Hello,

We sell children's toys online, through our own shop and the big marketplaces. For next year we want a talking companion robot for children of three and up. It stands on a table and looks like a plump little astronaut with a face that lights up. It tells stories, sings, teaches counting and a language, listens, answers, reacts when its head is stroked, and links to our phone app. It needn't walk. It has three keys on its belly, and the child can pose its head and arms, which must then stay put. We plan on 100,000 a year.

It has to fit our carton, so please stay within 220 mm high, 160 mm wide and 120 mm deep, and under 450 g. We want three hours of play on a charge, and a full charge overnight from the lead that we already stock: 5 V, 0.5 A, with a 2.5 x 0.7 mm DC plug, a 12 mm long barrel and a grip 7 mm across. It is used indoors and should be heard clearly across a child's room.

It must pass EN 71-1. Anything that a child can grip has to take a 90 N pull, and that includes an arm prised outward near its tip. Pressing a key must not tip it over.

Most of our returns are toys that arrive with something loose or snapped off, or that fall from a table in the first week. This one should survive both. We also refurbish returns, so it must open with ordinary tools and close again without damage.

It sells at a middle price as a gift. Cost matters a lot, but it mustn't look cheap.

Any general toy factory should be able to make it: stamping, plastic and rubber moulding, turning, die casting, sewing, plating, printing, foam and sheet cutting, circuit assembly, and the usual catalogue suppliers.

Kind regards

# The design

**What the brief comes down to**

- Energy: three hours at a mean of about 2 W in play is 6 Wh.
- Strength: 90 N on ears, head, feet and arms. The worst case is an arm prised outward near its tip, 35 mm from its pivot.
- Stability: a robot of about 415 g (4.1 N) must stand while a finger works a key some 50 mm above the table.
- Returns: no trim that a child can grip may rely on glue, and the body must open and close again.

**Fitting a voice, a face and a battery into an egg**

1. **Shells split into front and back.** Helmet and body are turned shapes about one upright axis, each made as two halves. A left and right split would run its seam through the face window, the middle key and the microphone hole. The outside is 200 mm high, 137 mm wide over the feet and 109 mm deep.

2. **Speaker at the back, microphone at the front.** Between the middle key's top edge (57 mm up) and the front neckline (96 mm) only 39 mm is left, too little for a 40 mm speaker. At the back it has room, and it faces away from the microphone.

3. **Cell at the bottom, boards above it.** A flat lithium cell of 3.7 V and 1,800 mAh holds 6.7 Wh and weighs 36 g. Three AA rechargeables would weigh about 80 g and take the robot past its limit. The cell lies in the bowl under a hooded deck. A 4 mm foam pad is squeezed to 3 mm, which leaves the cell room to swell.

**Keys that neither tip the robot nor crush their switches**

4. **Long heels.** The heel pads end 50.5 mm behind the axis. With the mass on the axis, a push at the middle key lifts the toes at 4.1 N x 50.5 / 49.7 = 4.2 N. The pads slip before that, at about 4.1 N x 0.8 = 3.3 N. With pads 10 mm further forward the toes would lift at 3.3 N too, and the robot could tip instead of sliding. A switch clicks at 1.6 N.

5. **A frame takes the hard push.** The middle key rocks for back and forward; the two round keys push straight in. Each clicks after 0.45 mm. A 2 mm rubber pad on the switch then gives way for 0.6 mm until the key lands on a frame. Without the frame, the whole push would go into the switch.

**A head and arms that hold a pose**

6. **Neck.** The axis is upright, so gravity doesn't turn the head and light friction is enough. Three lands squeeze 72 mm² of a foam washer by 30%: at 50 kPa that is 3.6 N, for an estimated 0.08 N m. The rubber pads hold about 4.1 N x 0.8 x 54 mm = 0.18 N m, so the head should turn before the robot does. Stops at 45 degrees each way protect the wires.

7. **Shoulders.** A flipper of about 7 g needs only 0.001 N m to stay up. A silicone washer, squeezed from 2 to 1.6 mm, gives an estimated 0.15 N m and slips when a child forces the arm. The swing ends where the flipper meets the neck, 121 degrees each way.

8. **Polycarbonate flippers.** Prised with 90 N at 35 mm, the peg bears 3,150 N mm. At 8.8 mm across near its root, that is 3,150 / 67 mm³ = 47 MPa. ABS yields at about 40 MPa, polycarbonate at about 62.

**Trim that can't be pulled off**

9. **Flanges trapped behind the shells.** Ear caps, crest and visor rim are chrome-plated ABS, which gives the gift look. An ear cap's flange is 1.15 mm thick, so 90 N shears it with 90 / (π x 22 x 1.15) = 1.1 MPa. Glued caps would depend on every bond. The rubber foot pads are trapped too, since a child could pick off a glued one and choke on it. Each reaches down through the sole from a flange 16 mm across and 3 mm thick, and crossed ribs in the foot bear on it from above. 90 N shears that flange with 90 / (π x 12 x 3) = 0.8 MPa.

10. **A face without a display.** LEDs light a cyan diffusing panel through a white box, with two black masks as eyes. A display would cost more and add glass behind the visor. The visor is smoked polycarbonate.

11. **Stroking.** An 18 mm copper foil high inside the helmet's back works a touch chip, so the helmet needs no opening or moving part there.

**Using the lead in stock**

12. **Inlet low on the front.** The plug's grip lies in a pocket 10 mm wide. Its 12 mm barrel crosses 4.5 mm of keyhole and enters the jack by 7.5 mm, in a bore 8 mm deep. The charger gives 0.43 A, within the lead's 0.5 A.

**Making it at 100,000 a year**

- Shells, base, neck, collar, keys and small holders: injection-moulded ABS, 2.2 mm walls on the main shells, with draft on tall faces. Gates sit on hidden edges.
- Collar: one slide in the mould for its five vent holes.
- Flippers, visor and face panel: injection-moulded polycarbonate. The flippers get wider screw pilots, since polycarbonate cracks round tight ones.
- Microphone boot: moulded silicone. Foot pads: moulded EPDM rubber.
- Washers, other pads, gasket and cell floor: die-cut sheet. Foil: blanked copper.
- Bought: cell, speaker, microphone, switches, jack, connectors and 46 thread-forming screws.
- Four circuit boards: main, port, keys and face.

**Wires**

- Four wires run through the hollow neck to the face. The others stay in the body, apart from the foil's single wire in the head.
- Leads end in keyed plugs of four series, so that no lead fits another's socket within its reach.
- Speaker and foil leads have a loop that lets the backs come off.

**Assembly**

1. Stack the face unit. Screw it behind rim and visor in the helmet front.
2. Add crest, ear caps and neck, plug in the foil and close the helmet. Fit collar, washer and retainer.
3. Screw each flipper to its side panel.
4. Build the base: feet, foot pads, soles, jack, cell, deck and boards.
5. Put keys, microphone, frame and key board in the body front, and the speaker in the back.
6. Slide side panels, base and head into the body front. Three screws hold base and head there.
7. Plug in the leads, the cell last, and close the back with four screws.

For service, those four screws open the body. The deck's six screws lie clear of both boards, so the cell can be changed once the base is out.

**Check against the brief**

- Size: met, 200 x 137 x 109 mm in any pose.
- Mass under 450 g: estimated at 415 g, which leaves 35 g for the wires and the boards' components; to be weighed.
- Three hours of play: 6.7 Wh / 2 W = 3.3 h; to be tested. At a constant peak of 1.5 A it would last only 1.2 h.
- Overnight charge: 1.8 Ah / 0.43 A = 4.2 h plus the tail, about five hours; to be tested. The robot runs off the cell while it charges, so the charge ends only once it sleeps or is off.
- Stocked lead: met, if its plug is centre positive, which the buyer has yet to confirm.
- Keys don't tip it: met where the pads slip at about 3.3 N, since the toes lift only at 4.2 N at the middle key, at 4.1 N x 50.5 / 57 = 3.6 N at its top edge, and at 4.1 N x 50.5 / 47.7 = 4.3 N at the round ones. The round keys click at 1.6 N. The middle key, pressed 4 mm out from its centre, needs 1.6 x 8 / 4 = 3.2 N, so a hard push, or one nearer that centre, slides the robot instead of tipping it. Grippier tables are to be tested: above a friction of about 0.9 a push at that top edge tips it, and the pads then need a slicker rubber.
- Poses hold: to be tested. Moving a flipper takes about 3.8 N at its tip, so the child must steady the body.
- 90 N pulls and EN 71-1: not met yet at the flipper's peg and the sole's heel; the rest is to be tested. The flipper's peg has a margin of about a quarter on its plain section, but the 1.4 mm fillet at its root raises the peak by about half, to some 70 MPa, past yield. Before release the peg must grow to about 10 mm, and its hub with it. The path from ear and head through neck, collar, deck and shells is the weak spot, because ABS bears a lasting load badly; the stresses along it are still to be worked out before moulds are cut. The foot pads take the same pull in the test: their rubber flanges could stretch through the soles, and a pad that came off could choke a child. At the heel the sole itself is too weak: its nearest screw lies 34 mm from the pad, and beside that screw's tube 90 N bends the sole, 50 mm wide and 2.2 mm thick, with 90 x 30 / 40 mm³ = 67 MPa, where ABS yields at about 40. Before release a third screw, into the foot, must hold each sole close to its heel pad; the model doesn't have it yet.
- Courier and falls: to be tested.
- Heard across a room: to be tested, with 1.6 W into the speaker, together with EN 71-1's limit on loudness.
- Opens and closes again: a slim cross-head screwdriver does it; how often the threads in the ABS can be reused is to be tested. The price is 46 screws to drive.
- Speech, reaction to stroking and phone link: open; circuits and software, including a radio, are not designed here.
- Any general toy factory: met, since moulding, plating, stamping, sheet cutting and circuit assembly are all on the brief's list.
- Cost: not costed.

design.py (build123d, millimetres) builds the pieces and their assembly, and ends with product, the parts list, where each made piece names the folder of its shop programs. Its other words: bodies: what moves as one, the first standing still; joins: how the copies of a body hold; joints: a tree, each at 0 in the pose drawn; holds_by: the pair that keeps a setting, or hand, or load; stops: copies that meet at the end of a range; followers: pushed along until they touch; cables: drawn only; order: each copy with the way it comes from, and how far; show: about six seconds of the product at work; yearly: how many are made in a year; spec: the ratings, loads, sizes and flows of such a product. Part 1 of 2:

FILE: design.py
"""Kids' smart companion robot: a talking table-top toy with a lit face, three belly keys, and a head and flippers that are posed by hand."""

import functools
import math
from bisect import bisect

from build123d import *


# Moulding practice
WALL, INNER_WALL, RIB, PLAY, DRAFT, LEAD_IN = 2.2, 1.8, 1.2, 0.15, 0.7, 0.3
SCREW_D, SCREW_L, PILOT_D, CLEAR_D, BOSS_D, PILOT_L = 2.6, 8, 2.05, 2.9, 5.2, 7.5  # thread-forming screws
WELL_D, WELL_OUT_D, WELL_FLOOR, WELL_SOCKET = 5.6, 8, 1.6, 1.5  # wells for the screw heads
BOARD_T, BOARD_HOLE_D = 1.6, 2.8
EDGE_BLEND, NECKLINE_BLEND = 0.4, 0.6  # round the window, the keys, the chest hole and the side panels' beads; along the neckline
CORNER_R, GATE_ROOM, GATE_FLAT = 1, 0.7, 0.4  # inside corners between walls; room for the mark that a gate leaves, and the flat that sinks it on a close-fitting edge

# Helmet: rows of (radius, height); the back mirrors the front, with its ridge and crest
HELMET = [(40.8, 111), (45.8, 122.5), (49.2, 134), (50.7, 148), (49.6, 160), (45.6, 170), (38.4, 180), (31.2, 186), (24.7, 190), (16.9, 193.7), (10, 196.5), (3, 198.4)]
CHIN_Z, CROWN_Z, CROWN_INSIDE_Z, HELMET_MOUTH_R = 113.3, 198.3, 196, 37.7
# Ridge and crest arch over the crown about one crosswise axis; each flank is an arc through three points (x, radius), from the ridge's flat top down into the dome
CREST_W, CREST_R, CREST_AXIS_Z, CREST_NOSE_Z, CREST_T, CREST_BLEND, CREST_DRAFT = 10, 44, 156, 186.3, 1.8, 0.8, 0.55
RIDGE_FLANK, RIDGE_ARC, RIDGE_BLEND = [(6.2, 43.2), (9.5, 40.5), (17, 36.2)], 56, 5
RIDGE_INSIDE, CREST_FLANGE_X, CREST_FLANGE_ARC = [(6.7, 40), (8.3, 38.6), (16, 34)], 6.4, 32  # the crest's two flanges are trapped under the ridge
EAR_Z, EAR_D, EAR_X, EAR_FLANGE_X = 145, 22, 53.9, 49.55
EAR_BOSS = [(46.5, 18), (48.3, 15.3), (49.8, 14), (51.8, 13.2), (52.5, 12.6), (52.7, 11.6)]  # (x, radius)
HELMET_SCREWS, HELMET_JOINT_Y = [(s * x, z) for x, z in ((30, 176.8), (33, 124.2)) for s in (1, -1)], -7
TONGUE_T, TONGUE_H = 1, 1.5
FOIL_D, FOIL_T, FOIL_AT, FOIL_TILT = 18, 0.3, (0, 37.6, 176), 38

# Face: right halves of the outlines as (x, height), from the bottom to the top
WINDOW = [(0, 127.3), (20, 128), (33, 130.2), (39.3, 136.5), (42.1, 151), (39.3, 162.3), (31, 169.7), (17, 173.2), (0, 174.3)]
LIT = [(0, 139), (13, 139.4), (22, 140.7), (26.3, 145.6), (27.7, 155), (26, 162.3), (20.5, 166.3), (11, 167.9), (0, 168.4)]
WINDOW_Y, RIM_BACK_Y, RIM_W, RIM_T, RIM_PROUD, RIM_FLANGE, VISOR_T = -40, -22, 2.1, 1.1, 0.5, 1.7, 1.6
FACE_Y, FACE_Z, FACE_BOARD_Y, PANEL_FLANGE = -24, 153.7, -10, 2.2
EYE_X, EYE_Z, EYE_W, EYE_H, EYE_T, EYE_SUNK, EYE_PEG = 16.8, 152.7, 13, 17.3, 1.1, 0.5, (2.5, -3.5)
GLINTS = [(-1.8, 3, 4.6), (-3.4, -1.9, 2.4)]  # (x, y, diameter)
FACE_SCREWS = [(s * x, z) for x, z in ((14, 178.8), (20, 122.3)) for s in (1, -1)]
FACE_BOARD, FACE_BOARD_HOLES = (76, 35, 5), [(34, 0), (-34, 0)]  # (length, width, corner)

# Neck and collar
COLLAR_Z, COLLAR_SUNK, COLLAR_T = 106, 1.4, 2
SKIRT_Z, SKIRT_R, SKIRT_X, COLLAR_FOOT_Z, COLLAR_FLANGE_R = 95.4, 41.5, 32.3, 87.2, 43.2  # skirt and flange, caught between two ribs of the body
SKIRT_FRONT_X, RIB_WEB_X = 27, (25, 30.5)  # the skirt's front passes between the shoulders' hubs on its way in; webs prop the lower rib
COLLAR_LUG_Y, COLLAR_LUG_Z, LUG_W = -40.3, 81, 7  # forked lugs screw collar and deck to the body's front before the back goes on
NECK_R, NECK_SPIGOT_R, NECK_BORE_R, NECK_FLANGE_R, NECK_TOP_Z = 27, 18, 8, 39.6, 116.8
NECK_SCREWS, NECK_DOGS, DOG_D = [(x, y) for x in (8.4, -8.4) for y in (8.4, -8.4)], [(0, 12.2), (0, -12.2)], 4
NECK_RANGE, NECK_LUG_W, NECK_LUG_R, NECK_RETAINER_R = 45, 10, 26.5, 22.8
NECK_WASHER_T, NECK_WASHER_FITTED, WASHER_W, LAND_L, LAND_COUNT = 3, 2.1, 3, 8, 3  # three lands squeeze 72 mm2 by 30%: about 4 N and 0.08 N m, so that the feet hold while the head turns
NECK_END_Z = COLLAR_Z - COLLAR_T - NECK_WASHER_T
VENT_D, VENT_PITCH, VENT_COUNT, VENT_Z = 1.3, 3.4, 5, 100.3
KEY_RIB_W, DECK_NOTCH_R = 2, 41.2  # keys at front and back that stop neck, collar and deck from turning in their seats

# Body: rows of (radius, height); the back mirrors the front
BODY = [(42.6, 20.6), (48.1, 30), (52.1, 44), (52.9, 56), (50.1, 77), (43.8, 94), (36, 108)]
SEAM_R, SEAM_Z, LEDGE_R, NECKLINE_Z, NECKLINE_R = 45, 24.3, 40, 96, 120
BODY_SCREWS, BODY_JOINT_Y, GUSSET_Y = [(s * x, z) for x, z in ((33, 73), (38, 44)) for s in (1, -1)], -14, 20
RAIL_X, RAIL_Z, RAIL_W, RAIL_T, RAIL_END_Y = 42.1, 62, 7, 1.4, 2  # guides a side panel into the body's front and holds it there
BODY_TONGUE_Z = (28, 36)
MIC_Z, MIC_HOLE_D = 69.9, 1.6
MIC_SEAT_Y, MIC_PORT_D, MIC_D, MIC_H = -48, 4, 6, 2.7
BOOT_D, BOOT_H, BOOT_FLOOR, BOOT_BEAD = 8.2, 4.2, 0.9, 0.25
SPEAKER_Z, SPEAKER_D, SPEAKER_H, SPEAKER_SEAT_Y, MAGNET_D, CLAMP_X = 65, 40, 13, 42.5, 22, 26
FOAM_T, FOAM_FITTED, GRILLE_D, GRILLE_PITCH = 1.5, 1.05, 2, 4.8
SPEAKER_BACK_Y = SPEAKER_SEAT_Y - FOAM_FITTED - SPEAKER_H

# Keys
ROCKER_W, ROCKER_H, ROCKER_Z, ROCKER_Y, ROCKER_STEM_X, TRUNNION_D, TRUNNION_L = 29.4, 14.8, 49.7, -48.6, 8, 2.6, 2.4
KEY_D, KEY_X, KEY_Z, KEY_PROUD, KEY_PLAY, KEY_T = 9.5, 21, 47.7, 0.3, 0.2, 1.5
KEY_BOARD_Y, KEY_BOARD_Z, KEY_BOARD = -34, 48.5, (52, 34, 10)
KEY_BOARD_HOLES = [(13, 13), (-13, 13), (0, -13)]
TACT_W, TACT_BODY_H, TACT_H, TACT_PLUNGER_D, TACT_TRAVEL = 6, 3.5, 5, 3.5, 0.25  # C&K PTS645
KEY_GAP, KEY_PAD_T, KEY_SPARE = 0.2, 2, 0.6  # no key presses its switch at rest; after the click a rubber pad gives way until the key lands on the frame, which takes the rest of a hard push
KEY_CLICK = KEY_GAP + TACT_TRAVEL
KEY_TRAVEL = KEY_CLICK + KEY_SPARE
STEM_Y = KEY_BOARD_Y - TACT_H - KEY_PAD_T - KEY_GAP
FRAME_Y = STEM_Y + KEY_TRAVEL
SWITCHES = [(x, z - KEY_BOARD_Z) for x, z in ((-KEY_X, KEY_Z), (-ROCKER_STEM_X, ROCKER_Z), (ROCKER_STEM_X, ROCKER_Z), (KEY_X, KEY_Z))]
STEM_EDGE_X, STEM_L = ROCKER_STEM_X + RIB / 2, STEM_Y - ROCKER_Y  # the rocker's stem lands on the frame with its outer edge
ROCKER_RANGE = round(math.degrees(math.asin((STEM_L + KEY_TRAVEL) / math.hypot(STEM_EDGE_X, STEM_L)) - math.atan2(STEM_L, STEM_EDGE_X)), 1)

# Shoulder: x runs down the arm, z out along its pivot
SHOULDER_AT, SHOULDER_TILT = (45.7, 0, 90), 22
ARM_RANGE = 121.3  # the flipper swings until it meets the neck, so no stop twists its peg
SIDE_X, SIDE_L, SIDE_W, SIDE_SUNK, SIDE_BEAD, SIDE_FLANGE = 19.2, 61.6, 46, 1.2, 1.3, 2
ARM_X, ARM_L, ARM_W, ARM_CROWN, ARM_SWELL, ARM_EDGE, ARM_BOW_R, ARM_LIFT = 15.8, 47.4, 31, 6.8, 0.9, 1, 100, 0.3
COVER_X, COVER_L, COVER_W, COVER_T, ARM_RIB_PITCH = 22.4, 29, 25.2, 1.2, 5
ROOT_X, ROOT_L, ROOT_W, ROOT_Z, ROOT_R = 3, 20, 18, -0.4, 1.4  # a low pad and a fillet spread the peg's load into the blade
COVER_SCREW_X, COVER_SCREW_Z, COVER_SCREW_D, COVER_SCREW_L = 18.5, 0.3, 2, 5
PEG_PILOT_D, COVER_PILOT_D = 2.3, 1.75  # polycarbonate takes wider pilots than ABS, or it cracks round the screws
PEG_D, JOURNAL_D, JOURNAL_FLATS, FLATS_L, THRUST_Z, HUB_Z, HUB_D, HUB_PAD_T = 8.6, 7, 5, 1.5, -10, -11.8, 12.6, 3  # the peg runs at its full size for 9 mm
HUB_RIB_L, HUB_RIB_T = 17, 1.5
ARM_WASHER_T, ARM_WASHER_FITTED = 2, 1.6  # silicone of 40 Shore A squeezed 20%: about 29 N and 0.15 N m
ARM_RETAINER_D = JOURNAL_D + 0.2 + 2 * WASHER_W
PEG_END_Z = HUB_Z - ARM_WASHER_FITTED - FLATS_L

# Bowl, deck and feet
BOWL_R, BOWL_Z, BOWL_RIM_R = 60.6, 4.3, 44.4
# Charging inlet, 5 V 0.5 A, for a DC plug 2.5 x 0.7 with a 12 mm barrel: the pocket takes its grip, 7 across, and the keyhole's slot leads the barrel into the jack
RECESS_W, RECESS_Y, RECESS_Z, RECESS_R, KEYHOLE_W, KEYHOLE_D, KEYHOLE_Y, KEYHOLE_Z = 10, -34.5, 19.3, 0.8, 3, 4.5, -31.3, 17
JACK, JACK_Y, JACK_Z, JACK_BORE_D, JACK_PIN_D, JACK_TAG = (5, 10, 4.6), -30, 15.4, 2.8, 0.65, (1.3, 7.5, 2.5)  # body; mouth; tags as (x, y, height)
JACK_TOP_Z, JACK_POST_Y, JACK_POST_D, SHUT_OFF = JACK_Z + JACK[2] / 2, -26.5, 4.6, 3  # a post of the deck keeps the jack in its seat, whose walls lean so that the mould's halves can shut there
DECK_Z, DECK_R, DECK_RIB_H, DECK_SCREWS = 26.25, 43, 2.8, [(s * x, y) for x, y in ((26, 24), (35.3, -4), (22, -28)) for s in (1, -1)]
LEAD_HOLE_X, LEAD_HOLE_Y = 33, 7  # the cell's plug comes up through the deck on one side, and the jack's on the other
DECK_LUG_X, DECK_LUG_Y, DECK_LUG_Z, DECK_LUG_W = 36, -17, 34.5, 6.3  # the main board drops in between the two lugs with play
CELL, CELL_Z, CELL_PLAY, CELL_FLOOR_T, CELL_WALL_H = (52, 34, 10), 17.2, 0.5, 1, 5  # pouch cell 103450 with its protection board, on a flat floor and 1.5 clear of the bowl
CELL_PAD_T, CELL_PAD_FITTED, HOOD_T = 4, 3, 1.5  # the pad is squeezed 25%, and 50% when the cell has swollen by a tenth
CELL_BAY, HOOD_Z = (CELL[0] + 2 * CELL_PLAY, CELL[1] + 2 * CELL_PLAY), CELL_Z + CELL[2] + CELL_PAD_FITTED
FOOT_AT, FOOT_W, FOOT_TOE, FOOT_WAIST, FOOT_HEEL, FOOT_H, FOOT_FULL, FOOT_SPLAY, FOOT_Z = (39.2, -3.5), 58.8, 35, 31.5, 60, 22.7, 2.5, 6, 0.4
FOOT_PEGS, FOOT_PEG_Z, SOLE_T = [(31, -17), (31, 11)], 7, 2.3
PADS, PAD_D, PAD_FLANGE_D, PAD_FLANGE_T = [(45, -26), (34.2, 44.5)], 12, 16, 3  # the heel pads lie so far back that a hard push at a key slides the robot before its toes lift
PAD_H = FOOT_Z + SOLE_T + PAD_FLANGE_T  # the flange lies on the sole, under ribs of the foot

# Boards on the deck, and their sockets as (board, kind, x, y, turn)
BOARDS_Z = 34.5
MAIN_BOARD, MAIN_BOARD_Y, MAIN_BOARD_HOLES = (65, 42, 3), -2, [(x, y) for x in (29.2, -29.2) for y in (17, -17)]
PORT_BOARD, PORT_BOARD_Y, PORT_BOARD_HOLES = (44, 22, 8), 32.8, [(17.3, 3), (-17.3, 3)]
POWER_X, POWER_TRAVEL, BAY_W, BAY_H, BAY_Y, BAY_Z = -2.7, 2, 16, 9, 45.5, BOARDS_Z + 3.6
POWER_H, KNOB_W, KNOB_L, POWER_LUG_PITCH, POWER_LUG_D = 4.4, 2, 7, 8.2, 1.5  # slide switch, whose knob ends level with the back
CHARGE_LIGHT_X, CHARGE_LIGHT_D = 4.2, 1.6
SERIES, PLUG_GRIP = {"XH": (2.5, 2.4, 5.75, 7, 0.5, 9.8, 3), "EH": (2.5, 2.5, 3.8, 6, 0.3, 8.1, 3), "PH": (2, 1.9, 4.5, 6, 0.55, 8, 2), "ZH": (1.5, 1.5, 3.5, 4.5, 0.45, 5.6, 1)}, 0.04
CONNECTORS = {"Power": ("XH", 2), "Inlet": ("EH", 2), "Microphone": ("ZH", 2), "Two-pin": ("PH", 2), "Three-pin": ("PH", 3), "Four-pin": ("PH", 4), "Five-pin": ("PH", 5)}
SOCKETS = {"power in": ("main", "Power", -17, 16.5, 0), "speaker": ("main", "Two-pin", 17, 16.5, 0), "face": ("main", "Four-pin", 0, 16.5, 180), "keys": ("main", "Five-pin", -27.5, 0, -90),
           "microphone": ("main", "Microphone", 28.5, -8, -90), "cell": ("port", "Three-pin", 10, -6.5, 0), "power out": ("port", "Power", -1.5, -5.8, 0), "inlet": ("port", "Inlet", -12, -6.5, 0),
           "key board": ("keys", "Five-pin", 0, 9, 0), "face board": ("face", "Four-pin", 15, -9.5, 0), "touch": ("face", "Two-pin", -16, 10, 0)}

X, Y, Z = Vector(1, 0, 0), Vector(0, 1, 0), Vector(0, 0, 1)
SHOULDER = Pos(SHOULDER_AT) * Rot(0, 90 - SHOULDER_TILT, 0)
FOIL_PLACE = Pos(FOIL_AT) * Rot(90 + FOIL_TILT, 0, 0)
BOARD_PLACES = {"main": Pos(0, MAIN_BOARD_Y, BOARDS_Z), "port": Pos(0, PORT_BOARD_Y, BOARDS_Z),
                "keys": Pos(0, KEY_BOARD_Y + BOARD_T, KEY_BOARD_Z) * Rot(90, 0, 0), "face": Pos(0, FACE_BOARD_Y + BOARD_T, FACE_Z) * Rot(90, 0, 0)}
LOW, HIGH = (Align.CENTER, Align.CENTER, Align.MIN), (Align.CENTER, Align.CENTER, Align.MAX)


# Forms that several pieces share

def tan(degrees):
    return math.tan(math.radians(degrees))


def between(rows, at):
    """The second column of rows where the first has this value."""
    k = min(max(bisect([r[0] for r in rows], at), 1), len(rows) - 1)
    (a, u), (b, v) = rows[k - 1], rows[k]
    return u + (v - u) * (at - a) / (b - a)


def inset(rows, depth, z0, z1, count=16):
    """Points of a profile, moved inward by depth, from height z0 to z1."""
    curve = Edge.make_spline([Vector(r, z) for r, z in rows])
    fine = [curve.position_at(k / 200) + Z.cross(curve.tangent_at(k / 200)) * depth for k in range(201)]
    t0, t1 = (between([(p.Y, k) for k, p in enumerate(fine)], z) for z in (z0, z1))
    steps = [t0 + (t1 - t0) * k / (count - 1) for k in range(count)]
    return [(between([(k, p.X) for k, p in enumerate(fine)], t), between([(k, p.Y) for k, p in enumerate(fine)], t)) for t in steps]


def turned(curve=(), corners=(), arc=360, start=90):
    """A solid turned about Z: a smooth curve, closed by straight lines through the corners."""
    with BuildPart() as form:
        with BuildSketch(Plane.XZ.rotated((0, 0, start))):
            with BuildLine():
                if curve:
                    Spline(*curve)
                    Polyline(curve[-1], *corners, curve[0])
                else:
                    Polyline(*corners, close=True)
            make_face()
        revolve(axis=Axis.Z, revolution_arc=arc)
    return form.part


def peg(at, way, d, length, draft=DRAFT):
    """A round boss or hole, d across where it starts, that widens by its draft."""
    plane = Plane(at, z_dir=way)
    return Solid.make_cone(d / 2, d / 2 + length * tan(draft), length, plane) if draft else Solid.make_cylinder(d / 2, length, plane)


def bore(at, way, d, depth, draft=DRAFT):
    """A cored hole with a lead-in, d across at its mouth, that narrows by its draft."""
    r = d / 2
    return Plane(at, z_dir=way) * turned(corners=[(0, -0.1), (r + LEAD_IN + 0.1, -0.1), (r, LEAD_IN), (r - (depth - LEAD_IN) * tan(draft), depth), (0, depth)])


def spigot(at, way, d, length):
    """A round peg with a lead-in, d across at its tip, that widens by its draft."""
    r = d / 2
    return Plane(at, z_dir=way) * turned(corners=[(0, 0), (r - LEAD_IN, 0), (r, LEAD_IN), (r + (length - LEAD_IN) * tan(DRAFT), length), (0, length)])


def slab(at, way, w, h, length, draft=DRAFT, r=0):
    """A rib, pad or pocket, w along X by h where it starts, that widens by its draft; r rounds its corners."""
    grow = length * tan(draft)
    with BuildPart() as form:
        with BuildSketch(Plane(Vector(at) + way * length, x_dir=X, z_dir=-way)):
            if r and 2 * r >= h:
                SlotOverall(w + 2 * grow, h + 2 * grow)
            elif r:
                RectangleRounded(w + 2 * grow, h + 2 * grow, r + grow)
            else:
                Rectangle(w + 2 * grow, h + 2 * grow)
        extrude(amount=length, taper=draft)
    return form.part


def oval(x, length, width, z0, z1, draft=0):
    """An elliptical prism along Z that narrows upward by its draft; the sizes hold 5 below z = 0."""
    with BuildPart() as form:
        for z in (z0, z1) if draft else (z0,):
            with BuildSketch(Plane.XY.offset(z)):
                with Locations((x, 0)):
                    Ellipse(length / 2 - (z + 5) * tan(draft), width / 2 - (z + 5) * tan(draft))
        loft(ruled=True) if draft else extrude(amount=z1 - z0)
    return form.part


def loop(points, even=True):
    """A smooth closed curve through the points."""
    way = (points[1] - points[-1]) * (2 / 3) - (points[2] - points[-2]) / 12
    if even:
        return Edge.make_spline([*points, points[0]], [way, way], parameters=list(range(len(points) + 1)), scale=False)
    return Edge.make_spline([*points, points[0]], [way.normalized()] * 2, scale=False)


def prism(half, grow, y0, y1, draft=0, at_y=None):
    """A symmetric outline drawn along Y. It is larger by grow at at_y, and widens toward +Y by its draft."""
    curve = loop([Vector(x, 0, z) for x, z in half + [(-x, z) for x, z in half[-2:0:-1]]], even=False)
    spots = [(curve.position_at(k / 36), Y.cross(curve.tangent_at(k / 36))) for k in range(36)]
    ends = [[p + out * (grow + (y - (y0 if at_y is None else at_y)) * tan(draft)) + Y * y for p, out in spots] for y in (y0, y1)]
    return Solid.make_loft([Wire([loop(end)]) for end in ends], ruled=True)


def window(grow, y1=-5):
    return prism(WINDOW, grow, -60, y1, 1, WINDOW_Y)


@functools.cache
def helmet_form(depth, start=90):
    """The helmet without its ridge, smaller all round by depth."""
    return turned(inset(HELMET, depth, CHIN_Z + 1, CROWN_INSIDE_Z + 1 - max(depth - 1.2, 0)), [(0, CROWN_INSIDE_Z + 1 - max(depth - 1.2, 0)), (0, CHIN_Z + 1)], start=start)


@functools.cache
def body_form(depth, start=90):
    """The body, smaller all round by depth."""
    return turned(inset(BODY, depth, SEAM_Z + 1, COLLAR_Z - 1), [(0, COLLAR_Z - 1), (0, SEAM_Z + 1)], start=start)


def side_form(depth):
    return SHOULDER.inverse() * body_form(depth)


def ball(depth):
    """The ball of which the bowl is a cap, smaller by depth."""
    return Pos(0, 0, BOWL_Z + BOWL_R) * Rot(0, 90, 0) * Solid.make_sphere(BOWL_R - depth).rotate(Axis.Z, 180)


def drum(r):
    """All that lies within r of the crest's axis."""
    return Solid.make_cylinder(r, 60, Plane((-30, 0, CREST_AXIS_Z), x_dir=-Z, z_dir=X))


def arched(section, start, end):
    """A section of (x, radius), turned about the crest's axis between two angles from the upright; the front is positive."""
    axis = Axis((0, 0, CREST_AXIS_Z), X)
    return Solid.revolve((Plane.XZ.shift_origin(axis.position) * section.face()).rotate(axis, start), end - start, axis)


def ridge(flank):
    """The front half of the ridge, or of the room under it: a flat top between two hollow flanks."""
    other = [(-x, r) for x, r in flank]
    with BuildSketch() as section:
        with BuildLine():
            ThreePointArc(*flank), ThreePointArc(*other), Line(flank[0], other[0]), Line(flank[-1], other[-1])
        make_face()
        fillet(section.vertices().group_by(Axis.Y)[-1], CREST_BLEND)
    return arched(section.sketch, 0, RIDGE_ARC)


def crest_form(grow):
    """The crest's outline, larger by grow: a U drawn along Y, which narrows from the seam toward both noses by the halves' draft."""
    z = CREST_NOSE_Z + CREST_W / 2
    with BuildPart() as form:
        for y in (-40, 0, 40):
            r = CREST_W / 2 + grow + (20 - abs(y)) * tan(CREST_DRAFT)
            with BuildSketch(Plane.XZ.offset(y)):
                with BuildLine():
                    ThreePointArc((-r, z), (0, z - r), (r, z))
                    Polyline((r, z), (r - 15 * tan(DRAFT), z + 15), (15 * tan(DRAFT) - r, z + 15), (-r, z))
                make_face()
        loft(ruled=True)
    return form.part


def corners_at(section, *points):
    """The corners of a sketch that lie nearest to these points."""
    return [section.vertices().sort_by_distance(point)[0] for point in points]


def gate_flat(piece, way=X):
    """The plane that takes a hidden flat for the gate off a piece's far end."""
    return Plane(way * (piece.bounding_box().max.dot(way) - GATE_FLAT), z_dir=-way)


def skin_of(shell):
    """A shell's outer face."""
    return max(shell.faces(), key=lambda face: face.area)


def well(x, z, y, length):
    """The tube round a screw's well in a rear shell, with a lead-in at its tip, and the holes in it."""
    r, tip = WELL_OUT_D / 2, 2 * LEAD_IN
    tube = Plane((x, y - WELL_SOCKET, z), z_dir=Y) * turned(corners=[(0, 0), (r - tip, 0), (r, 2 * tip), (r + length * tan(DRAFT), length), (0, length)])
    return tube, [peg((x, y + WELL_FLOOR, z), Y, WELL_D, length), peg((x, y - 1, z), Y, CLEAR_D, 4, 0), peg((x, y, z), -Y, BOSS_D + 2 * PLAY, 3, 3)]


def lug(x, y, z, way, length, width=LUG_W):
    """A forked lug behind a boss that ends at y. Its slot for the screw at height z opens that way."""
    with BuildPart() as form:
        add(slab(Vector(x, y + INNER_WALL / 2, z) + way * (LUG_W / 2 - 0.5), -way, width, INNER_WALL - 0.1, length))
        with BuildSketch(Plane.XZ.offset(-y)):
            with Locations((x, z + way.Z * 3)):
                SlotCenterToCenter(6, CLEAR_D, rotation=90)
        extrude(amount=3, both=True, mode=Mode.SUBTRACT)
    return form.part


def long_pilot(rows, x, z, y):
    """The pilot hole of a long boss in a front shell, cored nearly to the wall."""
    r = between([(h, r) for r, h in inset(rows, WALL, z - 5, z + 5, 5)], z)
    return bore((x, y, z), -Y, PILOT_D, min(math.sqrt(r * r - x * x) + y - 1, 18), 0.6)


# Head

def seam_form(right, y0, y1):
    """A shell's section at its seam, between these points and their mirror image, drawn along Y."""
    left = [(-r, z) for r, z in right]
    with BuildPart() as form:
        with BuildSketch(Plane.XZ.offset(-y0)):
            with BuildLine():
                Spline(*right), Spline(*left), Line(right[0], left[0]), Line(right[-1], left[-1])
            make_face()
        extrude(amount=y1 - y0, dir=Y)
    return form.part


def tongue_form(depth, y0, y1):
    """The helmet's section at the seam, smaller by depth."""
    return seam_form(inset(HELMET, depth, NECK_TOP_Z + 3 + depth / 4, CROWN_INSIDE_Z - 2 - depth / 4), y0, y1)


@functools.cache
def helmet_half():
    """A bare half of the helmet, facing forward: skin, ridge with the crest's slot, ear bosses and the groove for the neck."""
    room = inset(HELMET, WALL, NECK_TOP_Z + 1.9, CROWN_INSIDE_Z)
    groove = [(HELMET_MOUTH_R, CHIN_Z + 2), (NECK_FLANGE_R + 0.9, CHIN_Z + 2.3), (NECK_FLANGE_R + 0.9, NECK_TOP_Z), (HELMET_MOUTH_R, NECK_TOP_Z + 0.3), (HELMET_MOUTH_R, NECK_TOP_Z + 1.4)]
    ear_groove = [(0, 44), (EAR_D / 2 - 1.4, 44), (EAR_D / 2 - 1.4, EAR_FLANGE_X - 0.3), (EAR_D / 2 + 1.1, EAR_FLANGE_X - 0.05), (EAR_D / 2 + 1.1, EAR_FLANGE_X + RIB),
                  (EAR_D / 2 + 0.1, EAR_FLANGE_X + RIB + 0.1), (EAR_D / 2 + 0.1, 56), (0, 56)]
    ears = [Pos(0, 0, EAR_Z) * Rot(0, s * 90, 0) for s in (1, -1)]
    with BuildPart() as half:
        add(turned(inset(HELMET, 0, CHIN_Z - 1, CROWN_Z, 24), [(0, CROWN_Z), (0, CHIN_Z - 1)], 180, 180))
        add(ridge(RIDGE_FLANK))
        fillet([edge for edge in skin_of(half.part).edges() if edge.center().Z > CREST_AXIS_Z + 24 and edge.center().Y < -1], RIDGE_BLEND)
        add([ear * turned([(r, x) for x, r in EAR_BOSS], [(0, EAR_BOSS[-1][0]), (0, EAR_BOSS[0][0])], 180, 180) for ear in ears])
        add(turned(corners=[(0, 105), (50, 105), (50, CHIN_Z + 5), (43, CHIN_Z + 1.6), (41.3, CHIN_Z + 0.1), (HELMET_MOUTH_R - 1, CHIN_Z - 0.03), (0, CHIN_Z - 0.03)]), mode=Mode.SUBTRACT)
        add(turned(room, [(0, CROWN_INSIDE_Z), (0, 105), (HELMET_MOUTH_R, 105), *groove]), mode=Mode.SUBTRACT)
        add(ridge(RIDGE_INSIDE), mode=Mode.SUBTRACT)
        add(crest_form(0.1), mode=Mode.SUBTRACT)
        add(slab((0, -HELMET_MOUTH_R - 0.3, NECK_TOP_Z - 0.6), -Y, KEY_RIB_W, 2.6, 3.2))
        add([ear * turned(corners=ear_groove) for ear in ears], mode=Mode.SUBTRACT)
    return half.part


def make_helmet_front():
    with BuildPart() as inside:
        add([spigot((x, HELMET_JOINT_Y, z), -Y, BOSS_D, 35) for x, z in HELMET_SCREWS])
        add([peg((x, FACE_Y, z), -Y, BOSS_D, 25) for x, z in FACE_SCREWS])
        add(helmet_form(1.2), mode=Mode.INTERSECT)
    with BuildPart() as tongue:
        add(tongue_form(WALL - TONGUE_T - 0.05, -0.3, TONGUE_H))
        add(tongue_form(WALL - 0.05, -1, 3), mode=Mode.SUBTRACT)
        for z, h in ((EAR_Z, 32), (NECK_TOP_Z, 10), (CROWN_INSIDE_Z, 10)):
            with Locations((0, 0, z)):
                Box(120, 10, h, mode=Mode.SUBTRACT)
    with BuildPart() as part:
        add(helmet_half())
        add(window(0), mode=Mode.SUBTRACT)
        fillet([face.inner_wires()[0].edge() for face in part.faces() if face.inner_wires()], EDGE_BLEND)
        add([inside.part, tongue.part])
        add([long_pilot(HELMET, x, z, HELMET_JOINT_Y) for x, z in HELMET_SCREWS], mode=Mode.SUBTRACT)
        add([bore((x, FACE_Y, z), -Y, PILOT_D, PILOT_L if z > FACE_Z else 13) for x, z in FACE_SCREWS], mode=Mode.SUBTRACT)
    return part.part


def make_helmet_rear():
    wells = [well(x, z, HELMET_JOINT_Y, 50) for x, z in HELMET_SCREWS]
    with BuildPart() as inside:
        add([tube for tube, _ in wells])
        add(FOIL_PLACE * peg((0, 0, 0), -Z, FOIL_D + 4, 5, 0))
        add(helmet_form(1.2, -90), mode=Mode.INTERSECT)
    with BuildPart() as rebate:
        add(tongue_form(WALL - TONGUE_T - 0.15, -1, TONGUE_H + 0.2))
        with Locations((0, 0, EAR_Z)):
            Box(120, 10, 31, mode=Mode.SUBTRACT)
    with BuildPart() as part:
        add(helmet_half(), rotation=(0, 0, 180))
        add(rebate.part, mode=Mode.SUBTRACT)
        add(inside.part)
        add([hole for _, holes in wells for hole in holes], mode=Mode.SUBTRACT)
        fillet([edge for mouth in skin_of(part.part).inner_wires() for edge in mouth.edges()], EDGE_BLEND)
    return part.part


def make_visor_rim():
    with BuildPart() as flange:
        add(window(RIM_FLANGE, RIM_BACK_Y))
        add(helmet_form(WALL + 0.03), mode=Mode.INTERSECT)
    with BuildPart() as rebate:
        add(window(-PLAY - RIM_T, -3))
        add(helmet_form(RIM_T - RIM_PROUD), mode=Mode.INTERSECT)
    with BuildPart() as part:
        add(window(-PLAY, RIM_BACK_Y))
        add(helmet_form(-RIM_PROUD), mode=Mode.INTERSECT)
        add(flange.part)
        add(helmet_form(WALL + 1.3), mode=Mode.SUBTRACT)
        add(rebate.part, mode=Mode.SUBTRACT)
        add(window(-RIM_W, -1), mode=Mode.SUBTRACT)
        fillet(part.edges().sort_by(SortBy.LENGTH)[-1], EDGE_BLEND)  # the flange's root
        fillet(part.edges().filter_by(lambda edge: edge.is_closed).sort_by(lambda edge: edge.bounding_box().min.Y)[0], EDGE_BLEND)  # the plated lip, which a finger on the visor meets
    return part.part


def make_visor():
    with BuildPart() as part:
        add(window(-2 * PLAY - RIM_T))
        add(helmet_form(RIM_T - RIM_PROUD + 0.03), mode=Mode.INTERSECT)
        add(helmet_form(RIM_T - RIM_PROUD + 0.03 + VISOR_T), mode=Mode.SUBTRACT)
        fillet(part.faces().sort_by(lambda face: face.area)[-2:].sort_by(Axis.Y)[-1].edges(), LEAD_IN)
        split(bisect_by=gate_flat(part.part))
    return part.part


def make_face_surround():
    back = FACE_Y + INNER_WALL
    with BuildPart() as room:
        add(prism(WINDOW, -3.2, -60, FACE_Y, -1, FACE_Y))
        fillet(room.faces().sort_by(Axis.Y)[-1].edges(), CORNER_R)
    with BuildPart() as part:
        add(window(-2 * PLAY - RIM_T, back))
        add(helmet_form(RIM_T - RIM_PROUD + 0.06 + VISOR_T), mode=Mode.INTERSECT)
        add(room.part, mode=Mode.SUBTRACT)
        split(bisect_by=gate_flat(part.part))
        with BuildSketch(Plane.XZ.offset(-back)):
            for x, z in FACE_SCREWS:
                with Locations((x, z + math.copysign(3, FACE_Z - z))):
                    SlotCenterToCenter(6, 6.4, rotation=90)
        extrude(amount=INNER_WALL)
        add([spigot((x, FACE_BOARD_Y, FACE_Z), -Y, BOSS_D, FACE_BOARD_Y - back + 0.5) for x, _ in FACE_BOARD_HOLES])
        add(prism(LIT, 0, FACE_Y - 1, back + 1), mode=Mode.SUBTRACT)
        add([peg((x, FACE_Y - 1, z), Y, CLEAR_D, 4, 0) for x, z in FACE_SCREWS], mode=Mode.SUBTRACT)
        add([bore((x, FACE_BOARD_Y, FACE_Z), -Y, PILOT_D, 12) for x, _ in FACE_BOARD_HOLES], mode=Mode.SUBTRACT)
    return part.part


def make_face_panel():
    back = FACE_Y + INNER_WALL
    with BuildPart() as part:
        add(prism(LIT, -0.1, FACE_Y, back + 0.5))
        add(prism(LIT, PANEL_FLANGE, back, back + RIB))
        add(prism(LIT, -1.6, back, back + 2), mode=Mode.SUBTRACT)
        with BuildSketch(Plane.XZ.offset(-FACE_Y)):
            with Locations((EYE_X, EYE_Z), (-EYE_X, EYE_Z)):
                Ellipse(EYE_W / 2 + 0.1, EYE_H / 2 + 0.1)
        extrude(amount=-EYE_SUNK, mode=Mode.SUBTRACT)
        add([peg((x + EYE_PEG[0], FACE_Y, EYE_Z + EYE_PEG[1]), Y, 2.1, 3, 0) for x in (EYE_X, -EYE_X)], mode=Mode.SUBTRACT)
    return part.part


def make_eye_mask():
    """An opaque shutter on the lit panel."""
    with BuildPart() as part:
        with BuildSketch():
            Ellipse(EYE_W / 2, EYE_H / 2)
            for x, y, d in GLINTS:
                with Locations((x, y)):
                    Circle(d / 2, mode=Mode.SUBTRACT)
        extrude(amount=EYE_T)
        with Locations(EYE_PEG):
            Cylinder(1, INNER_WALL - EYE_SUNK, align=HIGH)
    return part.part


def make_light_box():
    front = FACE_Y + INNER_WALL + RIB
    with BuildPart() as part:
        with BuildSketch(Plane.XZ.offset(-FACE_BOARD_Y)):
            with Locations((0, FACE_Z)):
                RectangleRounded(FACE_BOARD[0] + 1, FACE_BOARD[1] + 1, 12)
        extrude(amount=1.4)
        add(prism(LIT, PANEL_FLANGE - 0.2, front, FACE_BOARD_Y - 0.5, 1))
        add(prism(LIT, 0.7, front - 1, FACE_BOARD_Y + 1, -1), mode=Mode.SUBTRACT)
        add([peg((x, FACE_BOARD_Y + 1, FACE_Z), -Y, BOSS_D + 2 * PLAY, 4) for x, _ in FACE_BOARD_HOLES], mode=Mode.SUBTRACT)
    return part.part


def make_crest():
    """A strip with a round nose at each end. The noses rest in the ends of the helmet's slot, and the flanges of its two legs catch under the ridge."""
    under, flange, inner = CREST_R - CREST_T, RIDGE_INSIDE[0][1] - 0.1, CREST_W / 2 - RIB
    with BuildSketch() as leg:
        Polygon((inner + 0.1, flange - RIB), (CREST_FLANGE_X, flange - RIB), (CREST_FLANGE_X, under + 0.5), (inner - 0.05, under + 0.5), align=None)
    with BuildSketch() as toe:
        Polygon((inner + 0.5, flange - RIB), (CREST_FLANGE_X, flange - RIB), (CREST_FLANGE_X, flange), (inner + 0.5, flange), align=None)
    legs, flanges = ([form, form.mirror(Plane.YZ)] for form in (arched(section.sketch, -CREST_FLANGE_ARC, CREST_FLANGE_ARC) for section in (leg, toe)))
    with BuildPart() as part:
        add(crest_form(0))
        add(drum(CREST_R), mode=Mode.INTERSECT)
        fillet(part.faces().sort_by(Axis.Z)[-1].edges(), CREST_BLEND)
        add(drum(under) - legs, mode=Mode.SUBTRACT)
        add(flanges)
    return part.part


def make_ear_cap():
    r, h = EAR_D / 2, EAR_X - EAR_FLANGE_X
    with BuildPart() as part:
        with BuildSketch(Plane.XZ):
            with BuildLine():
                Polyline((r, h - 1.3), (r, RIB - 0.05), (r + 0.95, RIB - 0.05), (r + 0.95, 0), (r - 1.5, 0), (r - 1.5, h - 2.4), (0, h - 1.9), (0, h))
                TangentArc((0, h), (r - 0.6, h - 0.7), tangent=(1, 0))
                RadiusArc((r - 0.6, h - 0.7), (r, h - 1.3), 0.7)
            make_face()
        revolve(axis=Axis.Z)
        split(bisect_by=gate_flat(part.part))
    return part.part


def make_touch_foil():
    with BuildPart() as part:
        with BuildSketch():
            Circle(FOIL_D / 2)
        extrude(amount=FOIL_T)
    return part.part


# Neck and collar

def make_neck():
    r, floor = HELMET_MOUTH_R - PLAY, COLLAR_Z + INNER_WALL
    with BuildPart() as part:
        with BuildSketch(Plane.XZ) as section:
            with BuildLine():
                Polyline((NECK_R + 3.2, floor + 4), (NECK_R - 1.2, floor), (NECK_SPIGOT_R - INNER_WALL, floor), (NECK_SPIGOT_R - INNER_WALL - 0.1, NECK_END_Z + INNER_WALL), (NECK_BORE_R, NECK_END_Z + INNER_WALL),
                         (NECK_BORE_R, NECK_END_Z), (NECK_SPIGOT_R - 0.05 - LEAD_IN, NECK_END_Z), (NECK_SPIGOT_R - 0.05, NECK_END_Z + LEAD_IN), (NECK_SPIGOT_R, COLLAR_Z), (NECK_R, COLLAR_Z))
                RadiusArc((NECK_R, COLLAR_Z), (NECK_R + 4.8, COLLAR_Z + 4.3), 8)
                RadiusArc((NECK_R + 4.8, COLLAR_Z + 4.3), (r - 0.05, CHIN_Z - 0.1), -25)
                Polyline((r - 0.05, CHIN_Z - 0.1), (r, CHIN_Z + 2), (NECK_FLANGE_R - 0.05, CHIN_Z + 2.25), (NECK_FLANGE_R, NECK_TOP_Z), (r - INNER_WALL, NECK_TOP_Z), (r - INNER_WALL - 0.05, CHIN_Z + 0.9), (NECK_R + 3.2, floor + 4))
            make_face()
            fillet(corners_at(section, (NECK_R - 1.2, floor), (NECK_SPIGOT_R - INNER_WALL, NECK_END_Z + INNER_WALL), (r - INNER_WALL, CHIN_Z + 0.9)), CORNER_R)
        revolve(axis=Axis.Z)
        add([peg((x, y, NECK_END_Z + PILOT_L), -Z, BOSS_D, PILOT_L - 1) for x, y in NECK_SCREWS])
        add([bore((x, y, NECK_END_Z), Z, PILOT_D, PILOT_L + 1) for x, y in NECK_SCREWS], mode=Mode.SUBTRACT)
        add([peg((x, y, NECK_END_Z - 1), Z, DOG_D + 0.25, 4, 0) for x, y in NECK_DOGS], mode=Mode.SUBTRACT)
        with Locations(*((0, s * (HELMET_MOUTH_R + 2.1), NECK_TOP_Z) for s in (1, -1))):
            Box(KEY_RIB_W + 2 * PLAY, 4, 6, mode=Mode.SUBTRACT)
    return part.part


def make_neck_retainer():
    """Two dogs take the neck's torque to two lugs; three lands press the washer, and the rim keeps it in and stops a pull on the head."""
    r, pilot, rim = NECK_RETAINER_R, NECK_BORE_R - PLAY, NECK_WASHER_T - 2 * PLAY
    with BuildPart() as part:
        with BuildSketch(Plane.XZ):
            with BuildLine():
                Polyline((pilot - 1.5, -WALL), (r + 0.05, -WALL), (r, rim), (r - RIB, rim), (r - RIB, 0), (pilot, 0), (pilot, 1.5 - LEAD_IN), (pilot - LEAD_IN, 1.5), (pilot - 1.45, 1.5), close=True)
            make_face()
        revolve(axis=Axis.Z)
        with BuildSketch():
            with Locations((0, NECK_LUG_R - 3), (0, 3 - NECK_LUG_R)):
                Rectangle(NECK_LUG_W, 6)
        extrude(amount=-WALL)
        with BuildSketch():
            with PolarLocations(NECK_SPIGOT_R + 0.2 + (WASHER_W + 1) / 2, LAND_COUNT, 90):
                Rectangle(WASHER_W + 1, LAND_L)
            Circle(r - RIB / 2, mode=Mode.INTERSECT)
        extrude(amount=NECK_WASHER_T - NECK_WASHER_FITTED)
        add([spigot((x, y, INNER_WALL), -Z, DOG_D, INNER_WALL) for x, y in NECK_DOGS])
        with Locations(*NECK_SCREWS):
            Cylinder(CLEAR_D / 2, 10, mode=Mode.SUBTRACT)
    return part.part


def make_ring(outer_d, inner_d, thickness):
    with BuildPart() as part:
        with BuildSketch():
            Circle(outer_d / 2)
            Circle(inner_d / 2, mode=Mode.SUBTRACT)
        extrude(amount=thickness)
    return part.part


def make_neck_washer():
    return make_ring(2 * (NECK_SPIGOT_R + 0.2 + WASHER_W), 2 * (NECK_SPIGOT_R + 0.2), NECK_WASHER_T)


def collar_notches():
    """Room for the side panels and their hubs in the collar's skirt, and for the two keys."""
    with BuildPart() as form:
        with BuildSketch(Plane.XZ):
            Polygon((SKIRT_X, COLLAR_FOOT_Z - 2), (50, COLLAR_FOOT_Z - 2), (50, 100.6), (35.5, 100.6), (SKIRT_X + 0.7, 97), align=None)
            mirror(about=Plane.YZ)
        extrude(amount=50, both=True)
        with BuildSketch(Plane.XZ):
            Polygon((SKIRT_FRONT_X - 0.3, COLLAR_FOOT_Z - 2), (SKIRT_X + 2, COLLAR_FOOT_Z - 2), (SKIRT_X + 2, 94.3), (SKIRT_FRONT_X + 0.15, 90.8), align=None)
            mirror(about=Plane.YZ)
        extrude(amount=50)
        add([slab((0, s * SKIRT_R, COLLAR_FOOT_Z + INNER_WALL + 0.4), -Z, KEY_RIB_W + 2 * PLAY, 12, 4) for s in (1, -1)])
    return form.part


def vents():
    return [peg(((k - (VENT_COUNT - 1) / 2) * VENT_PITCH, -32, VENT_Z), -Y, VENT_D, 12, 0) for k in range(VENT_COUNT)]


def make_collar():
    outer, inner = (inset(BODY, d, z0, z1, 3) for d, z0, z1 in ((COLLAR_SUNK, SKIRT_Z + 0.4, COLLAR_Z - 1.6), (COLLAR_SUNK + INNER_WALL, SKIRT_Z - 0.2, COLLAR_Z - COLLAR_T - 0.3)))
    under, hole, flange = COLLAR_Z - COLLAR_T, NECK_SPIGOT_R + PLAY, COLLAR_FOOT_Z + INNER_WALL
    apex, stop_r, stop_z = (NECK_LUG_W / 2 + 0.04) / math.cos(math.radians(NECK_RANGE)), NECK_RETAINER_R + 0.5, NECK_END_Z - WALL
    with BuildPart() as stops:  # two curved ribs whose ends stop the neck
        with BuildSketch(Plane.XZ) as section:
            with Locations((stop_r + COLLAR_T / 2, stop_z)):
                Trapezoid(COLLAR_T, under - stop_z, 90 + DRAFT, align=(Align.CENTER, Align.MIN))
            with Locations((stop_r + COLLAR_T / 2, under)):
                Rectangle(COLLAR_T + 3 * CORNER_R, 0.5, align=(Align.CENTER, Align.MIN))
            fillet(corners_at(section, (stop_r, under), (stop_r + COLLAR_T, under)), CORNER_R)
        revolve(axis=Axis.Z)
        with BuildSketch(Plane.XY.offset(stop_z)):
            Polygon((apex, 0), (apex + 30 * tan(NECK_RANGE), -30), (apex + 30 * tan(NECK_RANGE), 30), align=None)
            mirror(about=Plane.YZ)
        extrude(amount=COLLAR_Z - stop_z, taper=-DRAFT, mode=Mode.INTERSECT)
    with BuildPart() as part:
        with BuildSketch(Plane.XZ) as section:
            with BuildLine():
                ThreePointArc(*outer), ThreePointArc(*inner)
                Polyline(outer[0], (SKIRT_R + 0.1, flange), (COLLAR_FLANGE_R - LEAD_IN, flange), (COLLAR_FLANGE_R, flange - LEAD_IN), (COLLAR_FLANGE_R + 0.05, COLLAR_FOOT_Z), (SKIRT_R - INNER_WALL + 0.2, COLLAR_FOOT_Z), inner[0])
                RadiusArc(outer[-1], (outer[-1][0] - 2.2, COLLAR_Z - 0.3), -2.6)
                Polyline((outer[-1][0] - 2.2, COLLAR_Z - 0.3), (NECK_R + 1, COLLAR_Z), (hole + LEAD_IN, COLLAR_Z), (hole, COLLAR_Z - LEAD_IN), (hole, under), (NECK_R + 1, under), inner[-1])
            make_face()
            fillet(corners_at(section, inner[-1]), 1.5 * CORNER_R)
        revolve(axis=Axis.Z)
        add(stops.part)
        add([collar_notches(), *vents()], mode=Mode.SUBTRACT)
        add(lug(0, COLLAR_LUG_Y, COLLAR_LUG_Z, -Z, 20.5) & body_form(COLLAR_SUNK + 0.6))
    return part.part


# Body

def side_windows(grow=0.0):
    return [Rot(0, 0, turn) * SHOULDER * oval(SIDE_X, SIDE_L + 2 * grow, SIDE_W + 2 * grow, -25, 15, DRAFT) for turn in (0, 180)]

@functools.cache
def body_half():
    """The bare front half of the body: skin, the ledge and key for the deck, the ribs and key for the collar, the neckline and the windows of the side panels."""
    ledge = [(LEDGE_R + 0.8, SEAM_Z + 1.7), (LEDGE_R, SEAM_Z + 1.3), (LEDGE_R, SEAM_Z + 0.45), (LEDGE_R + 0.8, SEAM_Z + 0.12)]
    skin, room = inset(BODY, 0, SEAM_Z, COLLAR_Z - 1), inset(BODY, WALL, SEAM_Z + 2, SKIRT_Z - 2.6)
    seat = inset(BODY, COLLAR_SUNK - 0.2, SKIRT_Z, COLLAR_Z - 1, 3)
    below, above, tip = COLLAR_FOOT_Z - 0.05, COLLAR_FOOT_Z + INNER_WALL + 0.1, SKIRT_R + 0.1 + PLAY
    with BuildPart() as ribs:
        add(turned(corners=[(tip - 1, below - 0.45), (tip - 0.2, below - 0.05), (COLLAR_FLANGE_R + 0.3, below), (tip + 3.2, below + 1.1), (tip + 3.9, below - 1.4), (tip - 1, below - 1.3)]))
        add(turned(corners=[(tip, above + 0.35), (tip + 0.5, above + 0.04), (tip + 2.7, above - 0.02), (tip + 1.3, above + 2.7), (tip, above + 1.4)]))
        add(slab((0, -SKIRT_R + 0.5, COLLAR_FOOT_Z + INNER_WALL / 2), -Y, KEY_RIB_W, INNER_WALL + 0.4, 3.5))
        add(slab((0, -20, COLLAR_FOOT_Z), -Y, 2 * SKIRT_X - 1, 12, 30), mode=Mode.INTERSECT)
        add([slab((s * x, -math.sqrt(tip ** 2 - x * x), below - 3.6), -Y, RIB, 5.6, 10) & body_form(0.9) for x in RIB_WEB_X for s in (1, -1)])
    with BuildPart() as half:
        with BuildSketch(Plane.XZ):
            with BuildLine():
                Spline(*skin), Spline(*room), ThreePointArc(*seat)
                Line(skin[-1], seat[-1]), Line(seat[0], room[-1]), Polyline(room[0], *ledge, skin[0])
            make_face()
        revolve(axis=Axis((0, 0, 0), -Z), revolution_arc=180)
        add(ribs.part)
        add(slab((0, -DECK_NOTCH_R - PLAY, DECK_Z + 0.7), -Y, KEY_RIB_W, 2.4, 3.2))  # the key for the deck
        add(peg((0, 2, NECKLINE_Z + NECKLINE_R + 0.75), -Y, 2 * NECKLINE_R, 60, 1).rotate(Axis((0, 0, NECKLINE_Z + NECKLINE_R + 0.75), Y), 90), mode=Mode.SUBTRACT)
        fillet(skin_of(half.part).edges().sort_by(Axis.Z)[-1], NECKLINE_BLEND)
        add(side_windows(), mode=Mode.SUBTRACT)
    return half.part


def key_holes(grow):
    return [slab((0, -56, ROCKER_Z), Y, ROCKER_W + 2 * grow, ROCKER_H + 2 * grow, 17, r=ROCKER_H), *(peg((x, -54, KEY_Z), Y, KEY_D + 2 * grow, 15) for x in (KEY_X, -KEY_X))]


def gussets(way):
    """Webs from the lower screws' bosses to the wall, which stiffen the windows' edges against a pull on the arms."""
    return [slab(Vector(x + math.copysign(7, x), 0, z + up) + way * GUSSET_Y, way, 14, RIB, 18) for x, z in BODY_SCREWS[2:] for up in (-1.6, 1.6)]


def rail():
    """The left side panel's front edge slides along this rib and its middle prop lands on it."""
    with BuildPart() as form:
        add(slab((RAIL_X - RAIL_W / 2, RAIL_END_Y, RAIL_Z), -Y, RAIL_W, RAIL_T, 42, 0.55))
        with Locations(Pos(RAIL_X, RAIL_END_Y, RAIL_Z) * Rot(0, 0, 45)):
            Box(1.6, 1.6, 4, mode=Mode.SUBTRACT)
    return form.part


def body_tongue(depth, grow, y0, y1):
    """The body's section at the seam below the side panels, smaller by depth."""
    return seam_form(inset(BODY, depth, BODY_TONGUE_Z[0] - grow, BODY_TONGUE_Z[1] + grow, 6), y0, y1)


def make_body_front():
    key_screws = [(x, KEY_BOARD_Z + z) for x, z in KEY_BOARD_HOLES]
    lug_screws = [(0, COLLAR_LUG_Y, COLLAR_LUG_Z), *((x, DECK_LUG_Y, DECK_LUG_Z) for x in (DECK_LUG_X, -DECK_LUG_X))]
    guide_y = ROCKER_Y + 0.8
    with BuildPart() as inside:
        add([spigot((x, BODY_JOINT_Y, z), -Y, BOSS_D, 35) for x, z in BODY_SCREWS])
        add(gussets(-Y))
        add([rail(), rail().mirror(Plane.YZ)])
        add([spigot(at, -Y, BOSS_D, 22) for at in lug_screws])
        add([spigot((x, KEY_BOARD_Y, z), -Y, BOSS_D, 20) for x, z in key_screws])
        add([peg((x, FRAME_Y, KEY_Z), -Y, KEY_D + 2 * RIB + 0.6, 15) for x in (KEY_X, -KEY_X)])
        add(slab((0, guide_y, ROCKER_Z), -Y, ROCKER_W + 2 * RIB + 0.6, ROCKER_H + 2 * RIB + 0.6, 8, r=ROCKER_H))
        add(slab((0, guide_y, ROCKER_Z), -Y, TRUNNION_D + 3, ROCKER_H + 2 * (TRUNNION_L + GATE_ROOM + RIB), 8))
        add(peg((0, MIC_SEAT_Y + BOOT_H, MIC_Z), -Y, BOOT_D + 2 * RIB, 10))
        add(body_form(0.9), mode=Mode.INTERSECT)
    with BuildPart() as part:
        add(body_half())
        add(inside.part)
        add(body_tongue(WALL - TONGUE_T - 0.05, 0, -0.3, TONGUE_H) - body_tongue(WALL - 0.05, 1, -1, 3))
        add(key_holes(KEY_PLAY - 0.03), mode=Mode.SUBTRACT)
        add(slab((0, ROCKER_Y - TRUNNION_D / 2, ROCKER_Z), Y, TRUNNION_D + 0.25, ROCKER_H + 2 * (TRUNNION_L + GATE_ROOM), 4), mode=Mode.SUBTRACT)
        add([slab((x, STEM_Y - KEY_T, KEY_Z), Y, 3 + 2 * KEY_PLAY, KEY_D + 5, 4) for x in (KEY_X, -KEY_X)], mode=Mode.SUBTRACT)
        add([bore((0, MIC_SEAT_Y + BOOT_H, MIC_Z), -Y, BOOT_D, BOOT_H), peg((0, MIC_SEAT_Y + 1, MIC_Z), -Y, MIC_HOLE_D, 8, 0)], mode=Mode.SUBTRACT)
        add(peg((0, MIC_SEAT_Y + 0.1, MIC_Z), -Y, MIC_PORT_D, 3, -25), mode=Mode.SUBTRACT)
        fillet([edge for hole in skin_of(part.part).inner_wires() for edge in hole.edges()], EDGE_BLEND)
        add([long_pilot(BODY, x, z, BODY_JOINT_Y) for x, z in BODY_SCREWS], mode=Mode.SUBTRACT)
        add([long_pilot(BODY, x, z, KEY_BOARD_Y) for x, z in key_screws], mode=Mode.SUBTRACT)
        add([bore(at, -Y, PILOT_D, 11 if at[0] else 6.8) for at in lug_screws], mode=Mode.SUBTRACT)
    return part.part


def bay(grow=0.0):
    """The recess round the power switch and the charging light."""
    return slab((0, BAY_Y - grow, BAY_Z), Y, BAY_W + 2 * grow, BAY_H + 2 * grow, 12, 2, 2.5 + grow)


def make_body_rear():
    wells = [well(x, z, BODY_JOINT_Y, 66) for x, z in BODY_SCREWS]
    grille = [(ring * GRILLE_PITCH * math.sin(k * math.tau / max(6 * ring, 1)), ring * GRILLE_PITCH * math.cos(k * math.tau / max(6 * ring, 1))) for ring in range(4) for k in range(max(6 * ring, 1))]
    top = BOARDS_Z + BOARD_T
    with BuildPart() as inside:
        add(peg((0, SPEAKER_SEAT_Y - 4, SPEAKER_Z), Y, SPEAKER_D + 0.6 + 2 * RIB, 15))
        add(bore((0, SPEAKER_SEAT_Y - 4, SPEAKER_Z), Y, SPEAKER_D + 0.5, 4), mode=Mode.SUBTRACT)
        add(peg((0, 55, SPEAKER_Z), -Y, SPEAKER_D - 3.4, 15), mode=Mode.SUBTRACT)
        add([tube for tube, _ in wells])
        add(gussets(Y))
        add([peg((x, SPEAKER_BACK_Y, SPEAKER_Z), Y, BOSS_D, 20) for x in (CLAMP_X, -CLAMP_X)])
        add(bay(1.5))
        add(body_form(0.9, -90), mode=Mode.INTERSECT)
    with BuildPart() as part:
        add(body_half(), rotation=(0, 0, 180))
        add(body_tongue(WALL - TONGUE_T - 0.15, 0.3, -1, TONGUE_H + 0.2), mode=Mode.SUBTRACT)
        add(inside.part)
        add([bay(), *(hole for _, holes in wells for hole in holes)], mode=Mode.SUBTRACT)
        add([peg((x, 45, SPEAKER_Z + z), Y, GRILLE_D - 0.1, 10) for x, z in grille], mode=Mode.SUBTRACT)
        add([bore((x, SPEAKER_BACK_Y, SPEAKER_Z), Y, PILOT_D, 12) for x in (CLAMP_X, -CLAMP_X)], mode=Mode.SUBTRACT)
        add(slab((POWER_X, BAY_Y - 2, top + POWER_H / 2), Y, KNOB_W + POWER_TRAVEL + 0.8, KNOB_W + 0.8, 3, 0, 0.4), mode=Mode.SUBTRACT)
        add(peg((CHARGE_LIGHT_X, BAY_Y - 2, top + CHARGE_LIGHT_D / 2), Y, CHARGE_LIGHT_D, 3, 0), mode=Mode.SUBTRACT)
    return part.part


def make_side_panel():
    with BuildPart() as flange:
        add(oval(SIDE_X, SIDE_L + 2 * SIDE_FLANGE, SIDE_W + 2 * SIDE_FLANGE, -28, 4, DRAFT))
        add(side_form(WALL + 0.05), mode=Mode.INTERSECT)
        with Locations((-21, 0, 0)):
            Box(40, 60, 60, mode=Mode.SUBTRACT)
    with BuildPart() as field:
        add(oval(SIDE_X, SIDE_L - 2 * SIDE_BEAD, SIDE_W - 2 * SIDE_BEAD, -22, 6, -DRAFT))
        add(side_form(SIDE_SUNK), mode=Mode.SUBTRACT)
    with BuildPart() as prop:  # lands on the rail of the body's front
        add(slab((SHOULDER.inverse() * Pos(RAIL_X, 0, RAIL_Z)).position - Z * 2, Z, 5, RIB + 0.2, 16))
        add(SHOULDER.inverse() * slab((RAIL_X + PLAY - 10, 0, RAIL_Z - 10), Z, 20, 10, 20, 0), mode=Mode.SUBTRACT)
    with BuildPart() as rib:
        add(slab((HUB_RIB_L / 2, 0, HUB_Z + 1), Z, HUB_RIB_L, HUB_RIB_T, 12))
        with BuildSketch(Plane.XZ):
            Polygon((HUB_D / 2, HUB_Z), (HUB_RIB_L + 1, HUB_Z), (HUB_RIB_L + 1, HUB_Z + 4), align=None)
        extrude(amount=2, both=True, mode=Mode.SUBTRACT)
    with BuildPart() as inside:  # the ribbed hub on its thicker pad, and the props that bear on the screw wells
        add(oval(2, 2 * HUB_D, 2 * HUB_D + 2, -10, 2, -DRAFT))
        add(side_form(SIDE_SUNK + HUB_PAD_T), mode=Mode.SUBTRACT)
        add(spigot((0, 0, HUB_Z), Z, HUB_D, -HUB_Z))
        add([rib.part.rotate(Axis.Z, turn) for turn in (0, 55, -55, 110, -110)])
        for x, z in BODY_SCREWS[::2]:
            at = (SHOULDER.inverse() * Pos(x, 0, z)).position
            add(slab(at + Z * (WELL_OUT_D / 2 + 0.2), Z, 5, RIB + 0.2, 16))
        add(prop.part)
        add(side_form(SIDE_SUNK + 1), mode=Mode.INTERSECT)
    with BuildPart() as part:
        add(oval(SIDE_X, SIDE_L - 2 * PLAY, SIDE_W - 2 * PLAY, -26, 5, DRAFT))
        add(side_form(-0.1), mode=Mode.INTERSECT)
        add(flange.part)
        add(side_form(SIDE_SUNK + WALL), mode=Mode.SUBTRACT)
        add(field.part, mode=Mode.SUBTRACT)
        fillet(part.faces().filter_by(lambda face: face.inner_wires()).sort_by(lambda face: face.bounding_box().max.Z)[-1].edges(), EDGE_BLEND)
        add(inside.part)
        add([peg((0, 0, THRUST_Z), Z, PEG_D + 0.2, -THRUST_Z), peg((0, 0, -SIDE_SUNK - 0.6), Z, PEG_D + 0.3, 1.5, 35), peg((0, 0, HUB_Z - 1), Z, JOURNAL_D + 0.2, THRUST_Z - HUB_Z + 2)], mode=Mode.SUBTRACT)
    return part.part


# Arms

def bow(lift):
    """What lies behind the flipper's hollow inner face, raised by lift."""
    return Solid.make_cylinder(ARM_BOW_R + lift, 60, Plane((0, -30, ARM_LIFT - ARM_BOW_R), x_dir=-Z, z_dir=Y))


def arm_dome(drop):
    """The flipper's crown, lowered by drop: thin at the shoulder and full toward the tip."""
    sections = []
    for k in range(13):
        s = (k - 6) / 5.7
        x, crown, w = ARM_X + s * ARM_L / 2, ARM_CROWN * math.exp(ARM_SWELL * s), 1.1 * ARM_W / 2
        top = ARM_LIFT - ARM_BOW_R + math.sqrt(ARM_BOW_R ** 2 - x * x) + ARM_EDGE + crown * (1 - s * s) - drop
        fall = crown * 1.1 ** 2
        corners = [(x, w, top - fall), (x, w, -45 - drop), (x, -w, -45 - drop), (x, -w, top - fall)]
        sections.append(Wire([Edge.make_bezier(corners[-1], (x, 0, top + fall), corners[0]), *(Edge.make_line(a, b) for a, b in zip(corners, corners[1:]))]))
    return Solid.make_loft(sections)
